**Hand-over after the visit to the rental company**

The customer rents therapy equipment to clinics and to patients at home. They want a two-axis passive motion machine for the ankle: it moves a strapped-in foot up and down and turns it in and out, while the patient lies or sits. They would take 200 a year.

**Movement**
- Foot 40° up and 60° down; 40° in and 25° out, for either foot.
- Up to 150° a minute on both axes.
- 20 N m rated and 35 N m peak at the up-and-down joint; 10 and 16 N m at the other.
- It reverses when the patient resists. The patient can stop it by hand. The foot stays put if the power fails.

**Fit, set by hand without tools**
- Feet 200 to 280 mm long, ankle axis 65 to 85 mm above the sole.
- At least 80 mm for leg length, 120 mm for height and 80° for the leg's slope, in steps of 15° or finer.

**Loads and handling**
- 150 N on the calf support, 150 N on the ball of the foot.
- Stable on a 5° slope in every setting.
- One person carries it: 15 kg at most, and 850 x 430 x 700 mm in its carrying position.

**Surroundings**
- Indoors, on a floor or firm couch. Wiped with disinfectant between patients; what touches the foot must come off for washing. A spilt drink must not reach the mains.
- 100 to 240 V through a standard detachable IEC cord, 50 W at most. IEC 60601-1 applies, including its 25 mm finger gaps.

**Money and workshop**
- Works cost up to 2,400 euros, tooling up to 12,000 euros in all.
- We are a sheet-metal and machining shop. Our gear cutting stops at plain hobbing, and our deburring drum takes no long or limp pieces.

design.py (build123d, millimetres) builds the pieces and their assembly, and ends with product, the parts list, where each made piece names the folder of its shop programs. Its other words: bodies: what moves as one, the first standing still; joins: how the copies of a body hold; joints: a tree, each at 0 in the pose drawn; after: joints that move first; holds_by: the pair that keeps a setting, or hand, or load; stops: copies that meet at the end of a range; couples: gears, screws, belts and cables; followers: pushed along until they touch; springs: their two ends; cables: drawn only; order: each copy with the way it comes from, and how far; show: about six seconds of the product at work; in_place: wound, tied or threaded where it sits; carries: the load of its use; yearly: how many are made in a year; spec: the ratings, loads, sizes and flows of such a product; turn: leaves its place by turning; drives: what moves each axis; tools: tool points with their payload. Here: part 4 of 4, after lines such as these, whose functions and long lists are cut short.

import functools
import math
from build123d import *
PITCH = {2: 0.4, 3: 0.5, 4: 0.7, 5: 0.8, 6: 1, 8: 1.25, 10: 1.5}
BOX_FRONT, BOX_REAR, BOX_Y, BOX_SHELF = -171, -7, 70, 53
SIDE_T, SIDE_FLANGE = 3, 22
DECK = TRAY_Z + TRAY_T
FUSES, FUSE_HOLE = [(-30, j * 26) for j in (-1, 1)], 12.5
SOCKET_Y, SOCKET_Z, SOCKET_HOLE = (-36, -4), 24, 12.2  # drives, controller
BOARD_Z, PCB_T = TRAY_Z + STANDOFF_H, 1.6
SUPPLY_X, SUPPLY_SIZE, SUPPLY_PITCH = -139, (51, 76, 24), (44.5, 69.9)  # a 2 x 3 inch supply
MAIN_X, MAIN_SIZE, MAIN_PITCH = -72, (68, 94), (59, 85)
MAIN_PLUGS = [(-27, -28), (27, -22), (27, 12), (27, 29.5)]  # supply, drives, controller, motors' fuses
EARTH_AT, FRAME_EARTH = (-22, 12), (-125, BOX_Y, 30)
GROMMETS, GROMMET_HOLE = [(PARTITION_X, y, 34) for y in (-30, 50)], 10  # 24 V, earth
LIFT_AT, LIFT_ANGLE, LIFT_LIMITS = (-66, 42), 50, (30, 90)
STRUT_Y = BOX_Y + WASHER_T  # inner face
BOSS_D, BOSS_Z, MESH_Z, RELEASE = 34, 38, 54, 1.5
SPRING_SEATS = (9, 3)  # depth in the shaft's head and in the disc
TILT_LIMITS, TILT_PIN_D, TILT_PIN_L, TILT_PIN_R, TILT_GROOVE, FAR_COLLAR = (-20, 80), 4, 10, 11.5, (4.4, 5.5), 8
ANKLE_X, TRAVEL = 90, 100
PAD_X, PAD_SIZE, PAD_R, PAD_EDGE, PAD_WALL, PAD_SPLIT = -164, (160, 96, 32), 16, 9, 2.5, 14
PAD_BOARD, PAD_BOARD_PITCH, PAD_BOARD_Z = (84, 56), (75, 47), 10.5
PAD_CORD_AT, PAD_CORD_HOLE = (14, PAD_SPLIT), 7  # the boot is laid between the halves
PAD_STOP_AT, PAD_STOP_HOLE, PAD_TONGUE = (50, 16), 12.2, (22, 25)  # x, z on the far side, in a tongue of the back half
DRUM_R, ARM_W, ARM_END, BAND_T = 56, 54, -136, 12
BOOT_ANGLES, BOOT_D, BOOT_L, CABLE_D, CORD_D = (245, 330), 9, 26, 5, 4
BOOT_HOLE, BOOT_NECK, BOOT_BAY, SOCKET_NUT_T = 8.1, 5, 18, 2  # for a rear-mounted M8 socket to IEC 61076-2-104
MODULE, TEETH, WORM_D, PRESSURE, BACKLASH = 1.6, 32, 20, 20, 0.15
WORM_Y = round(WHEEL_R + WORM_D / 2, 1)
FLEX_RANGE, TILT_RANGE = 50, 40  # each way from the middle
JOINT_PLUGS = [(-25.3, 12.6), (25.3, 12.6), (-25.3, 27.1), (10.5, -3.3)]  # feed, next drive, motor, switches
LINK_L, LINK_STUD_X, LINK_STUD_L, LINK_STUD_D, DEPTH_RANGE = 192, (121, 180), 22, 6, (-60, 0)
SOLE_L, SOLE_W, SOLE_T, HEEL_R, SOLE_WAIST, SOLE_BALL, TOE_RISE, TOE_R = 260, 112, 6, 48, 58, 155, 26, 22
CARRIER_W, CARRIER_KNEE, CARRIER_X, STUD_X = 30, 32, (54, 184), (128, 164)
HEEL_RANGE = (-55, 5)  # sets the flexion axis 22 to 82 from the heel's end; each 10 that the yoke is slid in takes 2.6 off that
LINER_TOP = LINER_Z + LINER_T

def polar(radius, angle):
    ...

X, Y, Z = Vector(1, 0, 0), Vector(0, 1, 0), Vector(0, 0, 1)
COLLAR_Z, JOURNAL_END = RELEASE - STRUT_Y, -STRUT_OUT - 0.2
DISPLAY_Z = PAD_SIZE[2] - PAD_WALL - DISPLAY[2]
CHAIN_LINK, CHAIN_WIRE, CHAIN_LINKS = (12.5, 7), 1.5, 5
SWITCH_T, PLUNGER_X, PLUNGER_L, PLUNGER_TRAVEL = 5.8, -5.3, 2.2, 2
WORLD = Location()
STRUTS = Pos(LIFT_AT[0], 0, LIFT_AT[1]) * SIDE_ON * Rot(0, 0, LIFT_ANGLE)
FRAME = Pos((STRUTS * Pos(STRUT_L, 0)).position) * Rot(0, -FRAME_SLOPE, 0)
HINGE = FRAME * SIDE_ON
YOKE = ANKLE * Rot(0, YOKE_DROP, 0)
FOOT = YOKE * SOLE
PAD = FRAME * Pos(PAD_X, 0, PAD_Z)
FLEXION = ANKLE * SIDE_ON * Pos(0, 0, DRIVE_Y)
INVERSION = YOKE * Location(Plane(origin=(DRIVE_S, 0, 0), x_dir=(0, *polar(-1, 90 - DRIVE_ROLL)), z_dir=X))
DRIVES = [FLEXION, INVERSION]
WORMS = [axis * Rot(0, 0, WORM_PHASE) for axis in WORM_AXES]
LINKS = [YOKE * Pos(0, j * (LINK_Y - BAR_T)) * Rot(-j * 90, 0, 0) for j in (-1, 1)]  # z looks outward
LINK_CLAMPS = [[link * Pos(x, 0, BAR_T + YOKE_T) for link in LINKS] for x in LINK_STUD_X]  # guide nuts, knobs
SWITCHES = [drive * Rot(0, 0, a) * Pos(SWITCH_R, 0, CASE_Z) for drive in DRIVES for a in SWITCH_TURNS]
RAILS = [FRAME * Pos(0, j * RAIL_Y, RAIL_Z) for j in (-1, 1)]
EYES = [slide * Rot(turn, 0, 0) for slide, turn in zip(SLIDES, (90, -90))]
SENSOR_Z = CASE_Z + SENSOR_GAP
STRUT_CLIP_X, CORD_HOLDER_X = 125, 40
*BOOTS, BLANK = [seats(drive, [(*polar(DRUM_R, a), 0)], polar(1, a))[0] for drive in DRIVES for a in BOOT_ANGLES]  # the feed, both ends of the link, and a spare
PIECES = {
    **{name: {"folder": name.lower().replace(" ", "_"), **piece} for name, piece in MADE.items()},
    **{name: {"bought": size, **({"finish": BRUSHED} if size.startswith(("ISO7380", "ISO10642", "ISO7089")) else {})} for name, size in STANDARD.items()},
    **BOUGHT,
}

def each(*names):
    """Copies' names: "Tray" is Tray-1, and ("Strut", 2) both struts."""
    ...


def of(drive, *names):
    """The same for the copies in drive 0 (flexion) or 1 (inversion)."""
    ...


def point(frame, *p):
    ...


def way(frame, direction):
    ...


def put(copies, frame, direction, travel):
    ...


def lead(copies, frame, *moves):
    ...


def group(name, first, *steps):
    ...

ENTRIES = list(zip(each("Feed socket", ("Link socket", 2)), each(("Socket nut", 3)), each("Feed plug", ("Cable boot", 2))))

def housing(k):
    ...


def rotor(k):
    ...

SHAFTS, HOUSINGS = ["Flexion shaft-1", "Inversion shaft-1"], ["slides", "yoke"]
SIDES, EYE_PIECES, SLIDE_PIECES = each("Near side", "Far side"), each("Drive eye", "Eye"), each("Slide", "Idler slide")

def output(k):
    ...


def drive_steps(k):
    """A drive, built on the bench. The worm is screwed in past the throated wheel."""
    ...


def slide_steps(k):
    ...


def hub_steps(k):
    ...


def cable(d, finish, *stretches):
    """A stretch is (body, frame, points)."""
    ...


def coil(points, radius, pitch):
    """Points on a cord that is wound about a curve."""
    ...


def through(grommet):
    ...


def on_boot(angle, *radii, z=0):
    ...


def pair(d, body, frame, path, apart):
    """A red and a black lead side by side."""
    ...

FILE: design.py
def loom(body, frame, path):
    """The stripped end of a cable: supply, return and the sleeved signal cores, laid together."""
    path, out, cores = [Vector(p) for p in path], Vector(1, 2, 3), []
    for k, p in enumerate(path):
        way = (path[min(k + 1, len(path) - 1)] - path[max(k - 1, 0)]).normalized()
        out = (out - way * out.dot(way)).normalized()
        cores.append([tuple(p + out * x + way.cross(out) * y) for x, y in (polar(0.6, a) for a in (0, 120, 240))])
    return [cable(1, f"{colour} plastic", (body, frame, core)) for colour, core in zip(("red", "black", "grey"), zip(*cores))]


def drive_leads(k):
    """The cores inside a drive: from its sockets to the joint board, and from there to motor, encoder and switches."""
    body, drive, z, inside = HOUSINGS[k], DRIVES[k], SENSOR_Z + PCB_T + 2, DRUM_R - BOOT_NECK - 5
    feed, link, motor, switches = JOINT_PLUGS
    rise = lambda a: on_boot(a, inside, inside - 1.5) + on_boot(a, inside - 4, z=7) + on_boot(a, inside - 3.5, z=16)
    into = lambda plug, dx, dy=0: [(plug[0] + dx, plug[1] + dy, z), (plug[0] + dx / 2, plug[1] + dy, z)]
    to_motor = [(-134, WORM_Y - 14, 0), (-134, WORM_Y - 15, 0), (-126, 15, 0), (-85, 15, 4), (-64, 17, 16), (-53, 20, 22.5), (-42, 25, 27), *into(motor, -6)]
    to_encoder = [(x, y, h - 2.6 * (h < z)) for x, y, h in to_motor[:-2]] + into(motor, -6, -2)
    looms = loom(body, drive, rise(BOOT_ANGLES[0]) + [(-27, -29, 26), (-36, -12, 27), (-38, 3, z), *into(feed, -5)])
    if k == 0:
        looms += loom(body, drive, rise(BOOT_ANGLES[1]) + [(37, -12, 26), (38, 3, z), *into(link, 5)])
    return [*looms, cable(2.4, "grey plastic", (body, drive, to_encoder)), *pair(1, body, drive, to_motor, Z),
            *pair(1, body, drive, [(-26.5, -15.3, 21), (-28, -16.2, 21), (-28, -24, 24), (-10, -26, 27), (7, -17, z), (9, -8, z), (9, switches[1] - 2.5, z)], Z),
            *pair(1, body, drive, [(26.5, -15.3, 21), (28, -16.2, 21), (29, -23, 24), (19, -25, 27), (12, -17, z), (12, -8, z), (12, switches[1] - 2.5, z)], Z)]


WHITE_CORD, BLACK_CORD = "#dcdcdc plastic", "#0c0c10 rubber"
BOOT_OUT, PLUG_END, PLUG_TOP = DRUM_R + BOOT_L, BOX_REAR + 34, BOARD_Z + PCB_T + 7
PAD_PLUG_Z = PAD_BOARD_Z + PCB_T + 2
SUPPLY_PLUG, *CORD_PLUGS, FUSE_PLUG = [(MAIN_X + x, y) for x, y in MAIN_PLUGS]
LOOM_SLACK = [[(-31, -43, 30), (-42, -42, 42), (-44, -14, 47), (-45, 14, 47), (-51, 22, 43), (-54, 8, 40), (-51, -14, 34)],
              [(-27, -9, 30), (-19, -16, 38), (-16, -32, 43), (-20, -41, 46), (-16, -28, 48), (-18, -6, 46), (-30, 8, 42), (-42, 12, 34)]]
FUSE_SLACK = [[(-33, -16, 15), (-33, 4, 17), (-36, 14, 24), (-40, 22, 36), (-44, 40, 42), (-52, 44, 36), (-50, 30, 32)],
              [(-28, 36, 16), (-30, 48, 22), (-24, 54, 36), (-36, 53, 45), (-53, 53, 41), (-51, 47, 29), (-43, 38, 30)]]
CORD_COIL = [(-146, -5, 208), (-128, -35, 160), (-97, -72, 110), (-58, -99, 76), (-10, -108, 44), (50, -110, 17), (103, -120, 9)]

# Supply rails
#   mains  100-240 V, 0.5 A   inlet with its fuses and switch > power supply, all in front of the partition; earth > stud in the welded hood > tray
#   24 V   2.7 A              power supply > main board J1, fuse 1.5 A > relay K1 > J5 and the fuse holders > H-bridges U3 (limit 0.32 A lifting, 0.27 lowering) and U4 (0.18 A)
#   24 V   0.1 A              main board, ahead of the relay > fuse 0.3 A > J3 > coiled cord > controller board J1
#   5 V    0.2 A              converter U2 on the main board > logic, relay, joint boards, encoders
#   5 V    0.4 A              converter U4 on the controller board > its logic, sounder and display
# Loads and inputs; the cable from the box has ten cores, the link cable and the coiled cord six each, all for 1 A; a cable's signal cores are drawn as one
#   flexion motor     H-bridge U3 > J2 > white cable > joint board 1 J1, J3, through both limit switches on J4
#   inversion motor   H-bridge U4 > J2 > white cable > joint board 1 J2 > link cable > joint board 2 J1, J3, likewise
#   angle sensors (U1 of each joint board) and motor encoders return by the same cables to U1 on the main board
#   touch display     controller board J2; RS-485 by the coiled cord to main board J3
#   stop button       controller board J3 > coiled cord > coil of K1: pressing it, or pulling the cord, cuts both motors, and it stays pressed until it is twisted
CABLES = [
    cable(CABLE_D, WHITE_CORD,
          ("base", WORLD, [(PLUG_END, SOCKET_Y[0], SOCKET_Z), (PLUG_END + 6, SOCKET_Y[0], SOCKET_Z), (58, -56, 34), (38, -65, 82)]),
          ("struts", STRUTS, [(STRUT_CLIP_X - 18, -6, STRUT_Y - 4.6), (STRUT_CLIP_X - 8, -4, STRUT_Y - 4.2), (STRUT_CLIP_X + 8, -4, STRUT_Y - 4.2), (190, -12, STRUT_Y - 4), (245, -18, STRUT_Y - 2)]),
          ("frame", FRAME, [(28, -82, -8), (72, -128, 14), (117, -152, -10)]),
          ("slides", FRAME, [(136, -162, -52), (100, -170, -72), (60, -176, -34), (46, -179, 14)]),
          ("slides", FLEXION, on_boot(BOOT_ANGLES[0], BOOT_OUT + 6, BOOT_OUT))),
    cable(CABLE_D, WHITE_CORD,
          ("slides", FLEXION, on_boot(BOOT_ANGLES[1], BOOT_OUT, BOOT_OUT + 8)),
          ("slides", FRAME, [(235, -176, 50)]),
          ("yoke", FRAME, [(305, -165, 41), (344, -144, 68), (341, -92, 108)]),
          ("yoke", INVERSION, [(*polar(BOOT_OUT + 34, BOOT_ANGLES[0] + 8), 8), *on_boot(BOOT_ANGLES[0], BOOT_OUT + 4, BOOT_OUT)])),
    cable(CORD_D, BLACK_CORD,
          ("frame", PAD, [(-PAD_SIZE[0] / 2 + x, *PAD_CORD_AT) for x in (4, -10, -16)]),
          ("frame", WORLD, [(-170, 14, 316), (-160, 10, 272)]),
          ("base", WORLD, [(-158, 2, 228), *coil(CORD_COIL, 6, 4.6), (126, -104, 5), (120, -70, 5), (88, -28, 10), *[(PLUG_END + x, SOCKET_Y[1], SOCKET_Z) for x in (8, 0)]])),
    # What goes from the hood to the tray is long enough to stand the tray on edge beside it
    *[cable(1.8, finish, ("base", WORLD, path)) for finish, path in (
        ("brown plastic", [(-142, 38, 64), (-142, 33, 64), (-139, 18, 70), (-136, -22, 72), (-134, -38, 62), (-134, -22, 50), (-134, 20, 46), (-135, 33, 36), (SUPPLY_X + 4, 34, 23)]),
        ("blue plastic", [(-142, 38, 56), (-142, 33, 56), (-146, 18, 66), (-147, -22, 70), (-146, -38, 60), (-145, -22, 48), (-144, 20, 45), (-143, 33, 36), (SUPPLY_X - 4, 34, 23)]),
        ("green plastic", [(-126, 38, 60), (-126, 34, 60), (-124, 27, 50), (-126, 38, 39), (-132, 56, 34), (FRAME_EARTH[0] - 4.5, BOX_Y - SIDE_T - 1, FRAME_EARTH[2])]),
        ("green plastic", [(FRAME_EARTH[0] + 4.5, BOX_Y - SIDE_T - 1, FRAME_EARTH[2]), (-117, 62, 27), (-122, 56, 17), (-150, 56, 15), (-161, 52, 25), (-150, 48, 35), (-122, 50, 34), *through(GROMMETS[1]),
                           (-80, 52, 24), (-45, 52, 16), (-29, 40, 11), (EARTH_AT[0], EARTH_AT[1] + 4.5, DECK + 1)]))],
    *pair(1.8, "base", WORLD, [(SUPPLY_X, -34, 23), (SUPPLY_X, -34, 27), (-126, -31, 34), *through(GROMMETS[0]), (*SUPPLY_PLUG, PLUG_TOP + 6), (*SUPPLY_PLUG, PLUG_TOP)], Y * 2),
    *[core for y, plug, slack in zip(SOCKET_Y, CORD_PLUGS, LOOM_SLACK)
      for core in loom("base", WORLD, [(BOX_REAR - 12, y, SOCKET_Z), (BOX_REAR - 15, y, SOCKET_Z), *slack, (*plug, PLUG_TOP + 5), (*plug, PLUG_TOP)])],
    *[core for (x, y), slack, pins in zip(FUSES, FUSE_SLACK, (-2.5, 2.5))
      for core in pair(1.2, "base", WORLD, [(x, y, BOX_SHELF - 32), (x, y, BOX_SHELF - 35), *slack, *[(FUSE_PLUG[0], FUSE_PLUG[1] + pins, PLUG_TOP + z) for z in (5, 0)]], (X + Y) * 1.2)],
    *drive_leads(0), *drive_leads(1),
    *loom("frame", PAD, [(-PAD_SIZE[0] / 2 + 4, *PAD_CORD_AT), (-66, *PAD_CORD_AT), (-48, 4, PAD_PLUG_Z), (-41, 4, PAD_PLUG_Z)]),
    *[core for y in (-1.2, 1.2) for core in pair(1, "frame", PAD, [(41, y, PAD_PLUG_Z), (48, y, PAD_PLUG_Z), (55, y, 19), (55, y, DISPLAY_Z)], Y * 1.2)],
    *pair(1, "frame", PAD, [(PAD_STOP_AT[0], 29, PAD_STOP_AT[1]), (PAD_STOP_AT[0], 27, PAD_STOP_AT[1]), (42, 25, 19), (30, 34, 16), (-10, 37, 14), (-22, 33, PAD_PLUG_Z), (-22, 27, PAD_PLUG_Z)], Z),
]

LEVER_TURN = 450  # frees the face teeth; 40 degrees further on, the lever meets its stop
FREED = {"lever": LEVER_TURN, "tilt.slide": RELEASE}
RATIO = TEETH
TILT_ENDS = (TILT_LIMITS[0] - 1, TILT_LIMITS[1] + 1)  # the pins meet the grooves' ends just past the last teeth

product = {
    "name": "Two-axis ankle passive motion machine",
    "yearly": 200,
    "pieces": PIECES,
    "bodies": {
        "base": [],
        "struts": each(("Strut", 2), ("Tilt pin", 2), "Tooth disc", "Hinge cap", "Clamp rod", "Lever stop", "Cable clip", "Cord holder"),
        "lever": each("Clamp lever"),
        "frame": each("Pivot shaft", "Release spring", "Lever washer", "Vee bracket", ("Vee screw", 4), ("Saddle", 2), ("Saddle screw", 4), ("Rail", 2), ("Rail plug", 2), ("Rail bush", 2), ("Stop screw", 2), ("Thumb screw", 2),
                      "Controller holder", ("Holder screw", 2), "Holder pad", ("Chain link", CHAIN_LINKS), "Lock pin", ("Sling strap", 2), ("Buckle strap", 4), "Sling pad", ("Sling border", 4), ("Buckle", 4),
                      "Controller back", "Controller front", "Touch display", "Controller board", ("Controller board screw", 4), ("Controller screw", 4), "Stop button", "Button nut", "Cord boot"),
        "slides": each("Slide", "Idler slide", ("Glide", 2), ("Glide screw", 2), "Drive eye", "Eye", ("Eye bush", 2), ("Torque screw", 2), ("Torque dowel", 2), ("Eye screw", 2), "Torque bracket") + housing(0),
        "flexion worm": rotor(0),
        "links": each("Drive link", "Idler link", ("Link stud", 4), ("Link washer", 4), ("Link nut", 2), ("Depth knob", 2), "Idler pin", "Idler washer", "Idler screw") + output(0),
        "yoke": each("Yoke", "Swivel bracket", "Swivel stud", "Swivel clamp", ("Swivel screw", 4), "Swivel nut") + housing(1),
        "inversion worm": rotor(1),
        "carrier": each("Foot carrier") + output(1),
        **{f"plunger {k}": [f"Switch plunger-{k}"] for k in (1, 2, 3, 4)},
        "foot": each("Footplate", ("Footplate stud", 2), ("Stud washer", 2), "Guide nut", "Heel knob", "Heel cup", ("Cup screw", 4), "Sole liner", "Cup liner", ("Strap loop", 2),
                     ("Loop screw", 4), "Hook tape", "Loop tape", "Instep strap", "Ankle strap", "Strap tab"),
    },
    "joins": [
        ["Near side-1", "Base loop-1", "weld"], ["Far side-1", "Base loop-1", "weld"],  # TIG, from the inside
        *[[c, SIDES[k % 2], "weld"] for k, c in enumerate(each(("Weld nut", 4)))],
        *[[c, side, "weld"] for c, side in zip(each(("Foot arm", 2)), SIDES)],  # all round, before painting
        *[["Box cover-1", side, "weld"] for side in SIDES],  # TIG corner seams, run in short steps until they are closed, ground flush and their corner broken again: nothing that is spilt gets in
        ["Tooth disc-1", "Strut-1", "weld"],  # TIG, set in a jig, all round the rim and ground flush: 25 MPa at the stall's 80 N m
        # Self-clinching parts: head and ribs sink flush into the sheet, and are drawn as a plain shank
        *[[c, "Tray-1", "press"] for c in each(("Standoff", 8), ("Clinch nut", 4))], *[[c, "Footplate-1", "press"] for c in each(("Footplate stud", 2))],
        ["Earth stud-1", "Far side-1", "press"],
        ["Holder pad-1", "Controller holder-1", "glue"],
        ["Mains inlet-1", "Far side-1", "snap"], *[[c, "Partition-1", "snap"] for c in each(("Grommet", 2))], ["Rating plate-1", "Box cover-1", "glue"],
        ["Cable clip-1", "Strut-1", "glue"], ["Cord holder-1", "Strut-1", "glue"],  # self-adhesive
        *[[c, "Drive eye-1", "press"] for c in each(("Torque dowel", 2))], *[[c, "Strut-2", "glue"] for c in each(("Tilt pin", 2))],
        # Thread locker, on what turns or takes a reversing load
        ["Clamp rod-1", "Tooth disc-1", "glue"], ["Hinge cap-1", "Clamp rod-1", "glue"], ["Lever stop-1", "Clamp rod-1", "glue"], ["Idler screw-1", "Idler pin-1", "glue"],
        *[[f"Pivot bolt-{k}", f"Weld nut-{k + 2}", "glue"] for k in (1, 2)], *[[c, "Pivot shaft-1", "glue"] for c in each(("Vee screw", 4))],
        *[join for k in (0, 1) for join in (of(k, "Stop screw", "Saddle") + ["glue"], of(k, "Glide screw") + [SLIDE_PIECES[k], "glue"])],
        *[join for k in (0, 1) for join in (of(k, "Worm nut", "Worm") + ["glue"], of(k, "Coupling screw", "Coupling") + ["glue"], of(k, "Shaft screw") + [SHAFTS[k], "glue"])],
        *[[c, on, "glue"] for k, on in enumerate(("Drive link-1", "Foot carrier-1")) for c in of(k, ("Hub screw", 4))],
        *[[c, f"{on}-{k + 1}", "glue"] for k in (0, 1) for screws, on in ((("Case screw", 4), "Band"), (("Bracket screw", 2), "Gear case")) for c in of(k, screws)],
        *[[c, slide, "glue"] for slide, screws in zip(SLIDE_PIECES, ("Torque screw", "Eye screw")) for c in each((screws, 2))],
        *[[c, f"Strap loop-{k + 1}", "glue"] for k in (0, 1) for c in of(k, ("Loop screw", 2))],
        *[[c, "Swivel bracket-1", "glue"] for c in each(("Swivel screw", 4))], ["Swivel nut-1", "Swivel stud-1", "glue"],
        *[join for k in (1, 2) for join in ([f"Rail-{k}", f"Saddle-{k}", "glue"], [f"Rail plug-{k}", f"Rail-{k}", "press"], [f"Rail bush-{k}", f"Rail-{k}", "press"], [f"Eye bush-{k}", EYE_PIECES[k - 1], "press"],
                                            [f"Sling strap-{k}", "Sling pad-1", "sew"],
                                            [f"Stop pin-{k}", f"Gear case-{k}", "glue"], [f"Shaft wiper-{k}", f"Inner shell-{k}", "glue"],
                                            [f"Tip bearing inner-{k}", f"Worm-{k}", "glue"], [f"Worm wheel-{k}", SHAFTS[k - 1], "glue"], [f"Grease plug-{k}", f"Gear case-{k}", "press"],
                                            [f"Switch cam-{k}", SHAFTS[k - 1], "glue"], [f"Sensor magnet-{k}", SHAFTS[k - 1], "glue"])],  # the cam is timed before its glue sets
        *[["Instep strap-1", c, "tie"] for c in each(("Strap loop", 2))], ["Ankle strap-1", "Strap loop-1", "tie"],
        *[join for k, (buckle, strap) in enumerate(zip(each(("Buckle", 4)), each(("Buckle strap", 4)))) for sling in of(k // 2, "Sling strap")
          for join in ([buckle, sling, "sew"], [strap, sling, "sew"], [strap, buckle, "tie"], [strap, f"Rail-{k % 2 + 1}", "tie"])],
        *[[a, b, "linked"] for a, b in zip(each(("Chain link", CHAIN_LINKS), "Lock pin"), each("Controller holder", ("Chain link", CHAIN_LINKS)))],
        *[join for c in each(("Sling border", 4)) for join in ([c, "Sling pad-1", "sew"], ["Controller back-1", c, "rests"])],
        ["Touch display-1", "Controller front-1", "glue"],
        ["Blanking plug-1", "Band-2", "snap"],
        # TIG plug welds, ground flush before plating
        ["Swivel stud-1", "Swivel bracket-1", "weld"], *[[c, on, "weld"] for k, on in enumerate(("Drive link-1", "Idler link-1")) for c in of(k, ("Link stud", 2))],
        ["Hook tape-1", "Footplate-1", "glue"], ["Loop tape-1", "Sole liner-1", "glue"], ["Cup liner-1", "Sole liner-1", "glue"], ["Strap tab-1", "Ankle strap-1", "sew"],
    ],
    "joints": [
        # Each M10 8.8 clamp bolt, at 45 N m, presses its ribbed washers with 25 kN into the strut and into a masked spot of the side plate. The inner washer alone,
        # at a friction of 0.25, holds 160 N m; the near strut brings 70 under 150 N on the footplate and 97 at the drive's stall, the far one 33 and 48
        {"name": "lift", "type": "hinge", "on": "base", "moves": "struts", "at": point(STRUTS, 0, 0, 0), "axis": way(STRUTS, Z),
         "range": [a - LIFT_ANGLE for a in LIFT_LIMITS], "holds_by": ["Strut-1", "Clamp washer-1"]},
        {"name": "lever", "type": "screw", "on": "struts", "moves": "lever", "at": point(HINGE, 0, 0, JOURNAL_END), "axis": way(HINGE, -Z), "pitch": PITCH[8], "range": [0, LEVER_TURN]},
        {"name": "tilt", "type": "turn-slide", "on": "struts", "moves": "frame", "at": point(FRAME, 0, 0, 0), "axis": way(FRAME, Y), "range": {"slide": [0, RELEASE], "turn": list(TILT_ENDS)},
         "after": {**FREED, "lift": LIFT_LIMITS[1] - LIFT_ANGLE}, "holds_by": ["Tooth disc-1", "Pivot shaft-1"]},
        # The thumb screws hold any length; the chained pin, drawn hanging, locks it in steps of 20
        {"name": "length", "type": "slide", "on": "frame", "moves": "slides", "at": point(RAILS[0], 0, 0, 0), "axis": way(FRAME, X), "range": [0, TRAVEL], "holds_by": ["Thumb screw-1", "Slide-1"]},
        # The sole stands 10 degrees down, so this is 40 up and 60 down
        {"name": "flexion", "type": "hinge", "on": "slides", "moves": "links", "at": point(FLEXION, 0, 0, 0), "axis": way(FRAME, Y), "range": [-FLEX_RANGE, FLEX_RANGE]},
        {"name": "flexion worm", "type": "hinge", "on": "slides", "moves": "flexion worm", "at": point(WORMS[0], 0, 0, 0), "axis": way(WORMS[0], Z)},
        # On each side the nut is set just free, and the knob clamps
        {"name": "depth", "type": "slide", "on": "links", "moves": "yoke", "at": point(LINK_CLAMPS[1][0], 0, 0, 0), "axis": way(YOKE, X), "range": list(DEPTH_RANGE), "holds_by": ["Yoke-1", "Drive link-1"]},
        # One range serves both feet: 40 degrees inward about the drive's axis (38 of swing, 10 of roll), and the controller allows 25 outward
        {"name": "inversion", "type": "hinge", "on": "yoke", "moves": "carrier", "at": point(INVERSION, 0, 0, 0), "axis": way(INVERSION, -Z), "range": [-TILT_RANGE, TILT_RANGE]},
        {"name": "inversion worm", "type": "hinge", "on": "yoke", "moves": "inversion worm", "at": point(WORMS[1], 0, 0, 0), "axis": way(WORMS[1], Z)},
        # The guide nut is set just free, and the knob clamps
        {"name": "heel", "type": "slide", "on": "carrier", "moves": "foot", "at": point(FOOT, sum(STUD_X) / 2, 0, -SOLE_T), "axis": way(FOOT, X), "range": list(HEEL_RANGE),
         "holds_by": ["Footplate-1", "Foot carrier-1"]},
        *[{"name": f"switch {k + 1}", "type": "slide", "on": HOUSINGS[k // 2], "moves": f"plunger {k + 1}", "at": point(switch, PLUNGER_X, 0, SWITCH_T / 2), "axis": way(switch, X),
           "range": [0, PLUNGER_TRAVEL]} for k, switch in enumerate(SWITCHES)],
    ],
    "stops": [
        *[{"joint": "lift", "at": a - LIFT_ANGLE, "between": ["Strut-1", "Clamp bolt-1"]} for a in LIFT_LIMITS],
        {"joint": "tilt.slide", "at": 0, "between": ["Tooth disc-1", "Pivot shaft-1"]}, {"joint": "tilt.slide", "at": RELEASE, "between": ["Pivot shaft-1", "Strut-2"]},
        *[{"joint": "tilt.turn", "at": end, "between": ["Tilt pin-1", "Pivot shaft-1"]} for end in TILT_ENDS],
        {"joint": "length", "at": 0, "between": ["Drive eye-1", "Rail bush-1"]}, {"joint": "length", "at": TRAVEL, "between": ["Slide-1", "Stop screw-1"]},
        *[{"joint": "depth", "at": end, "between": [stud, "Yoke-1"]} for end, stud in zip(DEPTH_RANGE[::-1], each(("Link stud", 2)))],
        *[{"joint": "heel", "at": end, "between": [stud, "Foot carrier-1"]} for end, stud in zip(HEEL_RANGE, each(("Footplate stud", 2)))],
    ],
    "couples": [{"follows": f"{name} worm", "drive": name, "ratio": -RATIO, "between": of(k, "Worm", "Worm wheel")} for k, name in enumerate(("flexion", "inversion"))],
    "followers": [{"joint": f"switch {k + 1}", "between": [f"Switch plunger-{k + 1}", f"Switch cam-{k // 2 + 1}"], "toward": -1} for k in range(4)],
    "springs": [{"copy": "Release spring-1", "from": ["frame", point(HINGE, 0, 0, MESH_Z - SPRING_SEATS[0])], "to": ["struts", point(HINGE, 0, 0, MESH_Z + SPRING_SEATS[1])]}],
    # The worms lock themselves. The H-bridges' current limits set the peaks, for a worm that is run in: 0.32 A gives 35 N m, and 0.18 A gives 16; new, 27 and 12.
    # Lowering, the limit is 0.27 A: 27 N m, to which the yoke's weight adds 8.
    # Reverse on load: after each set-up a slow stroke each way records the free current against the angle, whatever the tilt and the weight. The drive reverses when the current
    # leaves that record either way, since on the way down the ankle's resistance first lowers it. The steps are set against a torque gauge, on the bench and at each service.
    "drives": [{"joint": "flexion", "by": of(0, "Gearmotor", "Gearmotor shaft"), "rated": 20, "peak": 35, "speed": 2.5},
               {"joint": "inversion", "by": of(1, "Gearmotor", "Gearmotor shaft"), "rated": 10, "peak": 16, "speed": 2.5}],
    "tools": [{"on": "Footplate-1", "at": point(FOOT, 90, 0, LINER_TOP), "payload_kg": 3}],
    "carries": [{"on": ["Sling pad-1"], "newtons": 150}],  # with the struts upright too, on a slope of 5 degrees
    "cables": CABLES,
    "order": [
        {"put": ["Base loop-1"]},
        group("near side", "Near side-1", put(["Weld nut-1", "Weld nut-3"], WORLD, Y, 10)),
        group("far side", "Far side-1", put(["Weld nut-2", "Weld nut-4"], WORLD, -Y, 10), put("Earth stud-1", WORLD, Y, 15)),
        lead("@near side", WORLD, (0, 30, 0), (0, 0, 60)), lead("@far side", WORLD, (0, -30, 0), (0, 0, 110)), put("Box cover-1", WORLD, Z, 100),
        put("Foot arm-1", WORLD, -Y, 10), put("Foot arm-2", WORLD, Y, 10),
        put(each(("Rubber foot", 7)), WORLD, -Z, 20), put(each(("Foot screw", 5), ("Arm screw", 2)), WORLD, -Z, 25), put("Rating plate-1", WORLD, -X, 10),
        # The hood is fitted out from below; the tray, wired beside it, goes in last
        lead("Earth lug-2", WORLD, (0, -30, 0), (0, 0, -40)), lead("Earth nut-2", WORLD, (0, -30, 0), (0, 0, -40)), put("Mains inlet-1", WORLD, Y, 40),
        put(each("Drive socket", "Controller socket"), WORLD, X, 20), lead(["Panel nut-3", "Panel nut-4"], WORLD, (-14, 0, 0), (0, 0, -40)),
        put(each(("Fuse holder", 2)), WORLD, Z, 80), put(each(("Panel nut", 2)), WORLD, -Z, 55),
        group("tray", "Tray-1", put(each(("Clinch nut", 2)), WORLD, X, 10), lead(["Clinch nut-3", "Clinch nut-4"], WORLD, (0, 0, -5), (-20, 0, 0)),
              put(each(("Standoff", 8), "Earth screw"), WORLD, -Z, 15), put("Earth lug-1", WORLD, Z, 25), put("Earth nut-1", WORLD, Z, 25),
              group("partition", "Partition-1", put(each(("Grommet", 2)), WORLD, -X, 10)), put("@partition", WORLD, Z, 80), put(each(("Partition screw", 2)), WORLD, Z, 80),
              put(each("Power supply", "Main board"), WORLD, Z, 80), put(each(("Board screw", 8)), WORLD, Z, 80)),
        put("@tray", WORLD, -Z, 90), put(each(("Tray screw", 4)), WORLD, -Z, 12),
        put(each(("Cover screw", 2)), WORLD, -X, 12), put(["Cover screw-3", "Cover screw-4"], WORLD, Z, 12),
        put("Clamp washer-1", WORLD, -Y, 10), put("Clamp washer-2", WORLD, Y, 10),
        group("struts", "Strut-1", put("Tooth disc-1", HINGE, -Z, 10), put("Clamp rod-1", HINGE, -Z, 35), put("Hinge cap-1", HINGE, Z, 10),
              put("Release spring-1", HINGE, -Z, 180), put("Pivot shaft-1", HINGE, -Z, 180),
              group("far strut", "Strut-2", put(each(("Tilt pin", 2)), HINGE, Z, 12)), put("@far strut", HINGE, -Z, 50),
              put("Lever washer-1", HINGE, -Z, 40), put("Clamp lever-1", HINGE, -Z, 40), put("Lever stop-1", HINGE, -Z, 10), put("Cord holder-1", HINGE, Z, 10), put("Cable clip-1", STRUTS, Y, 30),
              put("Pivot sleeve-1", WORLD, Y, 10), put("Pivot sleeve-2", WORLD, -Y, 10)),
        put("@struts", WORLD, Z, 110),
        put(["Pivot washer-1", "Clamp washer-3"], WORLD, -Y, 10), put(["Pivot washer-2", "Clamp washer-4"], WORLD, Y, 10),
        put(["Pivot bolt-1", "Clamp bolt-1"], WORLD, -Y, 30), put(["Pivot bolt-2", "Clamp bolt-2"], WORLD, Y, 30),
        put("Vee bracket-1", FRAME, Z, 20), put(each(("Vee screw", 4)), FRAME, Z, 110),
        put(each(("Saddle", 2)), FRAME, Z, 10), put(each(("Saddle screw", 4)), FRAME, -Z, 18),
        put(each(("Rail", 2)), FRAME, -X, 80), put(each(("Rail plug", 2)), FRAME, -X, 15),
        group("holder", "Controller holder-1", put("Holder pad-1", FRAME, -Y, 10)), put("@holder", FRAME, Y, 10), put(each(("Holder screw", 2)), FRAME, Y, 45),
        *[{"put": [c], "in_place": "opened"} for c in each(("Chain link", CHAIN_LINKS - 1))],
        put("Lock pin-1", FRAME, Y, 20), {"put": [f"Chain link-{CHAIN_LINKS}"], "in_place": "opened"},
        put(each(("Buckle", 4)), FRAME, Z, 10), *[{"put": [c], "in_place": "threaded"} for c in each(("Sling strap", 2), ("Buckle strap", 4))],
        group("sling", "Sling pad-1", put(each(("Sling border", 4)), FRAME, Z, 70)), put("@sling", FRAME, -X, 190),
        group("near slide", "Drive eye-1", put("Eye bush-1", FRAME, Y, 25), put(each(("Torque dowel", 2)), EYES[0], Z, 15), *slide_steps(0),
              put("Torque bracket-1", EYES[0], Z, 10), put(each(("Torque screw", 2)), EYES[0], Z, 70)),
        group("far slide", "Eye-1", put("Eye bush-2", FRAME, Y, 25), *slide_steps(1), put(each(("Eye screw", 2)), EYES[1], Y, 20)),
        put("@near slide", FRAME, X, 230), put("@far slide", FRAME, X, 230), put(each(("Stop screw", 2)), FRAME, -Y, 15), put(each(("Thumb screw", 2)), FRAME, Z, 20),

        group("yoke", "Yoke-1", *[step for k, (name, link) in enumerate(zip(("Drive link", "Idler link"), LINKS)) for step in (
            group(name.lower(), each(name), put(of(k, ("Link stud", 2)), link, Z, 10)), put(f"@{name.lower()}", link, -Z, 25),
            put(each(("Link washer", 4))[k::2], link, Z, 15), put(of(k, "Link nut", "Depth knob"), link, Z, 15))]),
        put("@yoke", YOKE, X, 50), put("Idler pin-1", FRAME, Y, 45), put("Idler washer-1", FRAME, -Y, 10), put("Idler screw-1", FRAME, -Y, 20),
        group("flexion drive", "Gear case-1", *drive_steps(0)),
        put("@flexion drive", FLEXION, Z, 110), put(of(0, ("Bracket screw", 2)), FLEXION, -X, 25), *hub_steps(0),
        group("inversion drive", "Gear case-2", *drive_steps(1), put("Blanking plug-1", BLANK, Z, 10), group("swivel bracket", "Swivel bracket-1", put("Swivel stud-1", INVERSION, Z, 10)),
              put("@swivel bracket", INVERSION, Z, 70), put(of(1, ("Bracket screw", 2)), INVERSION, -X, 25),
              put("Foot carrier-1", INVERSION, -Z, 35), *hub_steps(1)),
        lead("@inversion drive", YOKE, (-30, 0, 0), (0, 0, 110)), put("Swivel clamp-1", YOKE, X, 30), put(each(("Swivel screw", 4)), YOKE, X, 25), put("Swivel nut-1", YOKE, X, 20),
        group("foot", "Footplate-1", put("Heel cup-1", FOOT, -Z, 85), put(each(("Cup screw", 4)), FOOT, -Z, 20),
              put(each(("Footplate stud", 2)), FOOT, Z, 30), put(each(("Strap loop", 2)), FOOT, -Z, 10), put(each(("Loop screw", 4)), FOOT, Z, 80),
              put(each("Hook tape", "Loop tape"), FOOT, Z, 80), group("liner", "Sole liner-1", put("Cup liner-1", FOOT, Z, 10)), put("@liner", FOOT, Z, 80),
              *[{"put": [c], "in_place": "threaded"} for c in each("Instep strap", "Ankle strap")], put("Strap tab-1", FOOT, Z, 50)),
        put("@foot", FOOT, Z, 40), put(each(("Stud washer", 2)), FOOT, -Z, 14), put(each("Guide nut", "Heel knob"), FOOT, -Z, 14),
        group("controller", "Controller back-1", put("Stop button-1", PAD, Y, 25), lead("Button nut-1", PAD, (0, -17, 0), (0, 0, 25)),
              put("Cord boot-1", PAD, Z, 15), put("Controller board-1", PAD, Z, 15), put(each(("Controller board screw", 4)), PAD, Z, 15),
              group("controller front", "Controller front-1", put("Touch display-1", PAD, -Z, 20)),
              put("@controller front", PAD, Z, 20), put(each(("Controller screw", 4)), PAD, -Z, 25)),
        put("@controller", PAD, Z, 90), put(each("Drive plug", "Controller plug"), WORLD, X, 15), *[put(plug, boot, Z, 10) for (*_, plug), boot in zip(ENTRIES, BOOTS)],
    ],
    "show": [
        {"move": {"flexion": -35}, "seconds": 1.2}, {"move": {"flexion": 35}, "seconds": 1.6}, {"move": {"flexion": 0, "inversion": 30}, "seconds": 1.2},
        {"move": {"inversion": -20}, "seconds": 1.2}, {"move": {"inversion": 0}, "seconds": 0.8},
    ],
    "spec": {"grams": 11000, "volts": 230, "watts": 50,
             "loads": [{"joint": "flexion", "newton_metres": 20}, {"joint": "inversion", "newton_metres": 10},
                       {"on": "Footplate-1", "newtons": 150, "way": way(FOOT, -Z), "at": point(FOOT, SOLE_BALL, 0, 0)}]},
}
